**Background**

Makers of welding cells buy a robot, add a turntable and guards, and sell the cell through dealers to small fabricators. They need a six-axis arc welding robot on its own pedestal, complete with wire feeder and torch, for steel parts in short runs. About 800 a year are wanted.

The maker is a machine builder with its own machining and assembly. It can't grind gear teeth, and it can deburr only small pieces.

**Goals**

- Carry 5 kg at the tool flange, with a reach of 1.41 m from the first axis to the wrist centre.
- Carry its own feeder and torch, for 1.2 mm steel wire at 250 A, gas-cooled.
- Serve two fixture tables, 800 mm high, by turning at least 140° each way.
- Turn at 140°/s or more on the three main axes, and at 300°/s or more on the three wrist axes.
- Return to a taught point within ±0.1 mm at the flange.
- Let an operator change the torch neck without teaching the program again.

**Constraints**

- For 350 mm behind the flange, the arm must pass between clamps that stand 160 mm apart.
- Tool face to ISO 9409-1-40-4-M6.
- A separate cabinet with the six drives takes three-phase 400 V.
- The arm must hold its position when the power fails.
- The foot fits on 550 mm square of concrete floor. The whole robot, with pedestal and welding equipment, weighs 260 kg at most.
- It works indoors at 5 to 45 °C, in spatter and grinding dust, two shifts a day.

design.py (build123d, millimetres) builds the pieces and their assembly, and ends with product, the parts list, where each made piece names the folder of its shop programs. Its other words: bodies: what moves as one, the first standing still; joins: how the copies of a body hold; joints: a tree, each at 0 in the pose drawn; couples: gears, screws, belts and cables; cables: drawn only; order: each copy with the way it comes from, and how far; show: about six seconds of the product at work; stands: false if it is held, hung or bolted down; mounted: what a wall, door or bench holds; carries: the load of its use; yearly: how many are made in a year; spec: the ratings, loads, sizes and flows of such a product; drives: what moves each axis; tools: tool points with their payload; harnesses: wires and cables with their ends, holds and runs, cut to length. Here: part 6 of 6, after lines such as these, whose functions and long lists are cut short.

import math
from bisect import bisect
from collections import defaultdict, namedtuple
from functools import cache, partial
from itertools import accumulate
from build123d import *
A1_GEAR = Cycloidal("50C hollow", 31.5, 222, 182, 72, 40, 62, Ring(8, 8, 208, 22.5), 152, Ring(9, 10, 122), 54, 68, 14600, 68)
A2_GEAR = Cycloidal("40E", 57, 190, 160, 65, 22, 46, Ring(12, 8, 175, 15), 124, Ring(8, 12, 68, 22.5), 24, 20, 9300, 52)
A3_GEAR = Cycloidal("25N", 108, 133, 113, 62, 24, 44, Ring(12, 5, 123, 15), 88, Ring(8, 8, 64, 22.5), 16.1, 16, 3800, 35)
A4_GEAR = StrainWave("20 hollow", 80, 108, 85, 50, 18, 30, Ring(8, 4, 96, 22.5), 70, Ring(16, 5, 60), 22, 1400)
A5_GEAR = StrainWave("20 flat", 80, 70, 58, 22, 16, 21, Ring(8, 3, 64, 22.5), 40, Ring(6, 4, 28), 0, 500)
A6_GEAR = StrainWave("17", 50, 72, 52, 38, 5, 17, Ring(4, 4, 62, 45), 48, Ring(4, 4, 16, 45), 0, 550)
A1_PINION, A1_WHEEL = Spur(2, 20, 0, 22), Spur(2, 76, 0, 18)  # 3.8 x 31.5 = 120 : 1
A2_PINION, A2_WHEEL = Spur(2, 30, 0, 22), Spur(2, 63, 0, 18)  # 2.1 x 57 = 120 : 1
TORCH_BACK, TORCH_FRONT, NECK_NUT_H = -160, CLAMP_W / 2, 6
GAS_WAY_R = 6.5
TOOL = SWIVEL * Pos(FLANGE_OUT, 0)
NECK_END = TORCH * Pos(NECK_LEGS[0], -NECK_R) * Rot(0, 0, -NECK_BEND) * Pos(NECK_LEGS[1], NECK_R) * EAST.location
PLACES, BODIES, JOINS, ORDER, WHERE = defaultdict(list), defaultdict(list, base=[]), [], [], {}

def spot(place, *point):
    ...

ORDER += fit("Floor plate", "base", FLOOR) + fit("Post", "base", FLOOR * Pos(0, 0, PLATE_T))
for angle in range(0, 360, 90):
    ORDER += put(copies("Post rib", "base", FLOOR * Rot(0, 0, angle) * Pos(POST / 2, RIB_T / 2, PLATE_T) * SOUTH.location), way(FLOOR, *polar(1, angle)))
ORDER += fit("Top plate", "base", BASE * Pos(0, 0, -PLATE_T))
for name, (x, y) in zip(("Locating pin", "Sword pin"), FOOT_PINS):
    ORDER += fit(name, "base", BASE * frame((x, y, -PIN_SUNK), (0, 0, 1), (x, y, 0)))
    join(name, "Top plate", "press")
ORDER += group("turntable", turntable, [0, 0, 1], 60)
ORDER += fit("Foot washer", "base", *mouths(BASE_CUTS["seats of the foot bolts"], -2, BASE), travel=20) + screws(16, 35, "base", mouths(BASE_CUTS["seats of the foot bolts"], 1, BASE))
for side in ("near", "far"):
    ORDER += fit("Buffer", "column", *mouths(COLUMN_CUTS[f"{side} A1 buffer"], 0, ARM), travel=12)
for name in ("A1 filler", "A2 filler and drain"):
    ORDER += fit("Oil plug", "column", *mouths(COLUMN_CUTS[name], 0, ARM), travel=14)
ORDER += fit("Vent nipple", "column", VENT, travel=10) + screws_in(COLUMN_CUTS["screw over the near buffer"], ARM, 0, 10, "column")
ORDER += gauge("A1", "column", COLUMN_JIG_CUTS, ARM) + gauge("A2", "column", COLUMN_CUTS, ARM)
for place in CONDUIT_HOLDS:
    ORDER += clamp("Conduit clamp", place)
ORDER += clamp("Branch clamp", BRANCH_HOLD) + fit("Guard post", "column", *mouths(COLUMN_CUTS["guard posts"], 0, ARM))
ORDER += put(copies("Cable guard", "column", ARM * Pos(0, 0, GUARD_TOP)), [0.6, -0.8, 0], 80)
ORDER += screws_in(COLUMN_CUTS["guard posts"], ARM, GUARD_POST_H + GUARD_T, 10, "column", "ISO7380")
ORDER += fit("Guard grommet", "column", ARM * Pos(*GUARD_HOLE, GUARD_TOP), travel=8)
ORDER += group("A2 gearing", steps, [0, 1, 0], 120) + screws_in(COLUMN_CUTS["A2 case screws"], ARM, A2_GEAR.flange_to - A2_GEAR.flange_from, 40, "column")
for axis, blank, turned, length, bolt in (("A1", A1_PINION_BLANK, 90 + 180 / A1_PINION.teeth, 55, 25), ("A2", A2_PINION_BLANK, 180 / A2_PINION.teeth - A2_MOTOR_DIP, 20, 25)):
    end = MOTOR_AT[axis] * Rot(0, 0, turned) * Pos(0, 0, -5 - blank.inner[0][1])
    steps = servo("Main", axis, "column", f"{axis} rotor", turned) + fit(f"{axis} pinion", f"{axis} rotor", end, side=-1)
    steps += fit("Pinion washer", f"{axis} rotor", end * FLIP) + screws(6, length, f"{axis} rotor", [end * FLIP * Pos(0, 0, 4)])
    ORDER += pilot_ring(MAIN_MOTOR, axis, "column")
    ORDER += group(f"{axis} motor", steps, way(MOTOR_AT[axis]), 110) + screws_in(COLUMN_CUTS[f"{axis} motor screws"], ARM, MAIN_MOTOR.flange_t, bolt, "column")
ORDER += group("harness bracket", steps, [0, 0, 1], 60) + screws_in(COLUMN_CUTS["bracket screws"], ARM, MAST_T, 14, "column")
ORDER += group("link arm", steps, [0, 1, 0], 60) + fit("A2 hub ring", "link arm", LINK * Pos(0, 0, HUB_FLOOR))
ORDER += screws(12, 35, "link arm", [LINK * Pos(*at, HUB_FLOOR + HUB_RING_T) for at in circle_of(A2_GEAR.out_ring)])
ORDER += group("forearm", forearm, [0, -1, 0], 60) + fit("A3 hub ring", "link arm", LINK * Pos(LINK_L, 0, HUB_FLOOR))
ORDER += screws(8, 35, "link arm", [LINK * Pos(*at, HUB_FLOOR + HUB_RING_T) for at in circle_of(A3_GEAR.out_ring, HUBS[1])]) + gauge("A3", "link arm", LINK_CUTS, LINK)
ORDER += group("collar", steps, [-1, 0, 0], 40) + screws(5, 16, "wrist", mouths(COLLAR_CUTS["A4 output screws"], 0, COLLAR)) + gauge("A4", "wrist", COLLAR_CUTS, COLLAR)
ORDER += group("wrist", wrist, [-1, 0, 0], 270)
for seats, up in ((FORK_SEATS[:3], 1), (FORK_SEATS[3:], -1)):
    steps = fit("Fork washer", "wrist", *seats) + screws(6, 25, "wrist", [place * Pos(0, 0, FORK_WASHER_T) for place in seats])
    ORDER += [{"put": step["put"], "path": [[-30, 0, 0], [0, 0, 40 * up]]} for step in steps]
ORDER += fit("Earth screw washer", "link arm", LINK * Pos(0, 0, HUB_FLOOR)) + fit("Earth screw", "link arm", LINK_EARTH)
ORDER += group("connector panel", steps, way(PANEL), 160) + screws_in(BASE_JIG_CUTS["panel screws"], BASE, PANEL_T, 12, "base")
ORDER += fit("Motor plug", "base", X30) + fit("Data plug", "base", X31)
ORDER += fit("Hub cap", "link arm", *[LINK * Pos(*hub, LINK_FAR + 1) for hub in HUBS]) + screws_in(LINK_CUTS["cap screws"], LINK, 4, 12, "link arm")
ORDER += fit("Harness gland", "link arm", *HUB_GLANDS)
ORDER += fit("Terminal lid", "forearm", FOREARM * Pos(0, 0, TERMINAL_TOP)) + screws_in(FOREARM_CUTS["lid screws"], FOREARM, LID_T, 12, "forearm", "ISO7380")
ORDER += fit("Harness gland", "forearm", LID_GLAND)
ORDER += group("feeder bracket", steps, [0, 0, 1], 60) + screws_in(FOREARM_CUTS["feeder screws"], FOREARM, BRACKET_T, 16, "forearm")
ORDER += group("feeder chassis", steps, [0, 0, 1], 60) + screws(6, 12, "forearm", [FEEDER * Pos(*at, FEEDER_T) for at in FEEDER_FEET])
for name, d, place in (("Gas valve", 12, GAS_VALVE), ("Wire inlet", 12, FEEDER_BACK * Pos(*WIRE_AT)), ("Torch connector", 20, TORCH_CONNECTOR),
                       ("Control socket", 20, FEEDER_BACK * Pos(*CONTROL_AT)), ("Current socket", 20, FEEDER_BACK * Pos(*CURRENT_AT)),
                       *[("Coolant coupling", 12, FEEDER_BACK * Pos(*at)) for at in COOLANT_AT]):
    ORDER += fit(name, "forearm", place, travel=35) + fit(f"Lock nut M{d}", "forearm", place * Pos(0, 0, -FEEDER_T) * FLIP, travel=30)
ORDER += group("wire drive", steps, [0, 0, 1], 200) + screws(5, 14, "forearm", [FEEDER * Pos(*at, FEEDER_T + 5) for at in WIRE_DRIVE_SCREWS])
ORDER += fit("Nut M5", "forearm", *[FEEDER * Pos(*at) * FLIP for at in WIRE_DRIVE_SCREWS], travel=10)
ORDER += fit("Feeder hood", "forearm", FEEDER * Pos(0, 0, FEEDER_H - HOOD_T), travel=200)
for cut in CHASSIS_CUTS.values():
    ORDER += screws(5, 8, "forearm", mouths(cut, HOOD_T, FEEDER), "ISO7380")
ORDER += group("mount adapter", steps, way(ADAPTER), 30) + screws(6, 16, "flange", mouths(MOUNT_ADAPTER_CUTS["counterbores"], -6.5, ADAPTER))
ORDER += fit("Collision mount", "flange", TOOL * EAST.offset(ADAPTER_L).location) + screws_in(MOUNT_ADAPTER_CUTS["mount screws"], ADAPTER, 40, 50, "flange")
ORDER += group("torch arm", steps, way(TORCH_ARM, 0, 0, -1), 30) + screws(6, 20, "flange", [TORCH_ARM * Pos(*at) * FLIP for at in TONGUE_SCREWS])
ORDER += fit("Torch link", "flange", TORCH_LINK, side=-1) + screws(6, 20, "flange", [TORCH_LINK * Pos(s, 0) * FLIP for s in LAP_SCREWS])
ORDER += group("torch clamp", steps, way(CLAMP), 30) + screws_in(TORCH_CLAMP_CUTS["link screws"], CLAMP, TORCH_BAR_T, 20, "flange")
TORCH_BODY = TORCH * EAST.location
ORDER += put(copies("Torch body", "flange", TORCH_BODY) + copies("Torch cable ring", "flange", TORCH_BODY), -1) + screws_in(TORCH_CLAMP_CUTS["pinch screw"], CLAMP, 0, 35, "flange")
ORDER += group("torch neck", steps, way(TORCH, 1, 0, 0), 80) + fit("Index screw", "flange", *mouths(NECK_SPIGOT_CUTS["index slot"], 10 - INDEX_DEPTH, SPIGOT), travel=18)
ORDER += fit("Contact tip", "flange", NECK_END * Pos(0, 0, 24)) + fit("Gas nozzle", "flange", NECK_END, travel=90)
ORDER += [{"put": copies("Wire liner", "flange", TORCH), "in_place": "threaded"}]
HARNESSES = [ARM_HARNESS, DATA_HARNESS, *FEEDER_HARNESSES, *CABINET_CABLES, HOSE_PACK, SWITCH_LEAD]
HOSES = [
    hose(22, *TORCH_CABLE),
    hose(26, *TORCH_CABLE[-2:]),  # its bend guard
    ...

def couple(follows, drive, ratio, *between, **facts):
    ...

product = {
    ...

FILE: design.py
    "couples": [
        couple("A1 centre gear", "A1", A1_GEAR.ratio, "A1 input gear-1", "A1 crankshaft-1", unit=True),
        couple("A1 rotor", "A1 centre gear", -A1_WHEEL.teeth / A1_PINION.teeth, "A1 pinion-1", "A1 wheel-1"),
        couple("A2 input", "A2", A2_GEAR.ratio, "A2 input gear-1", "A2 crankshaft-1", unit=True),
        couple("A2 rotor", "A2 input", -A2_WHEEL.teeth / A2_PINION.teeth, "A2 pinion-1", "A2 wheel-1"),
        couple("A3 rotor", "A3", -A3_GEAR.ratio, "A3 input gear-1", "A3 crankshaft-1", unit=True),
        couple("A4 rotor", "A4", -A4_GEAR.ratio, "A4 wave generator-1", "A4 flexspline-1", unit=True),
        couple("A5 input", "A5", -A5_GEAR.ratio, "A5 wave generator-1", "A5 flexspline-1", unit=True),
        couple("A5 cross shaft", "A5 input", None, "Pulley-1", "A5 pulley-1", belt="A5 belt-1"),
        couple("A5 idler", "A5 input", None, "Idler wheel-1", "A5 pulley-1", belt="A5 belt-1", crossed=True),
        couple("A5 rotor", "A5 cross shaft", -1, "Mitre gear bore 12-1", "Mitre gear bore 8-2"),
        couple("A6 input", "A6", -A6_GEAR.ratio, "A6 wave generator-1", "A6 flexspline-1", unit=True),
        couple("A6 pivot shaft", "A6 input", -1, "Mitre gear bore 8-5", "Mitre gear bore 8-4"),
        couple("A6 cross shaft", "A6 pivot shaft", None, "Pulley-2", "Pulley-3", belt="A6 belt-1"),
        couple("A6 idler", "A6 cross shaft", None, "Idler wheel-2", "Pulley-2", belt="A6 belt-1", crossed=True),
        couple("A6 rotor", "A6 cross shaft", -1, "Mitre gear bore 8-1", "Mitre gear bore 8-3"),
    ],
    "drives": [  # rated and peak are the lesser of what the motor gives and the reducer bears
        {"joint": "A1", "by": ["Main motor stator-1", "Main motor rotor-1"], "rated": 490, "peak": 1200, "speed": 154, "brake": True},
        {"joint": "A2", "by": ["Main motor stator-2", "Main motor rotor-2"], "rated": 410, "peak": 1020, "speed": 154, "brake": True},
        {"joint": "A3", "by": ["Elbow motor stator-1", "Elbow motor rotor-1"], "rated": 245, "peak": 600, "speed": 228, "brake": True},
        {"joint": "A4", "by": ["Wrist motor stator-1", "Wrist motor rotor-1"], "rated": 33, "peak": 74, "speed": 343, "brake": True},
        {"joint": "A5", "by": ["Wrist motor stator-2", "Wrist motor rotor-2"], "rated": 24, "peak": 51, "speed": 384, "brake": True, "with": "A4"},
        {"joint": "A6", "by": ["Wrist motor stator-3", "Wrist motor rotor-3"], "rated": 11, "peak": 23, "speed": 721, "brake": True, "with": "A4"},  # and with A5
    ],
    "tools": [{"on": "Tool flange-1", "at": spot(TOOL), "payload_kg": 5}],
    "carries": [{"on": ["Tool flange-1"], "newtons": 50}, {"on": ["Forearm-1"], "newtons": 120}, {"on": ["Column-1"], "newtons": 200}],
    "harnesses": HARNESSES,
    "cables": HOSES,
    "order": ORDER,
    "show": [
        {"move": {"A1": -22, "A2": 22, "A3": 14, "A4": -25, "A5": 14, "A6": 20}, "seconds": 1.4},
        {"move": {"A1": 0, "A2": 15, "A3": 22, "A4": 0, "A5": 12, "A6": 0}, "seconds": 1.2, "steady": True},
        {"move": {"A1": 22, "A2": 22, "A3": 14, "A4": 25, "A5": 14, "A6": -20}, "seconds": 1.2, "steady": True},
        {"move": {"A1": 26, "A2": 2, "A3": 48, "A4": 40, "A5": -20, "A6": -60}, "seconds": 1.2},
        {"move": {"A1": -10, "A2": -8, "A3": -40, "A4": 0, "A5": 30, "A6": 0}, "seconds": 1.2},
        {"move": {"A1": 0, "A2": 0, "A3": 0, "A4": 0, "A5": 0, "A6": 0}, "seconds": 0.8},
    ],
    "stands": False,
    "mounted": ["Floor plate-1"],
    "spec": {"grams": 229000, "volts": 400, "mates": [["Tool flange-1", "PCD 40"]],
             "flows": [{"of": "shielding gas", "bar": 0.2, "in": spot(TORCH_BODY, 0, GAS_WAY_R, TORCH_BACK + 2), "out": spot(NECK_END, 6, 0, 54), "bore": 1.5}]},
}
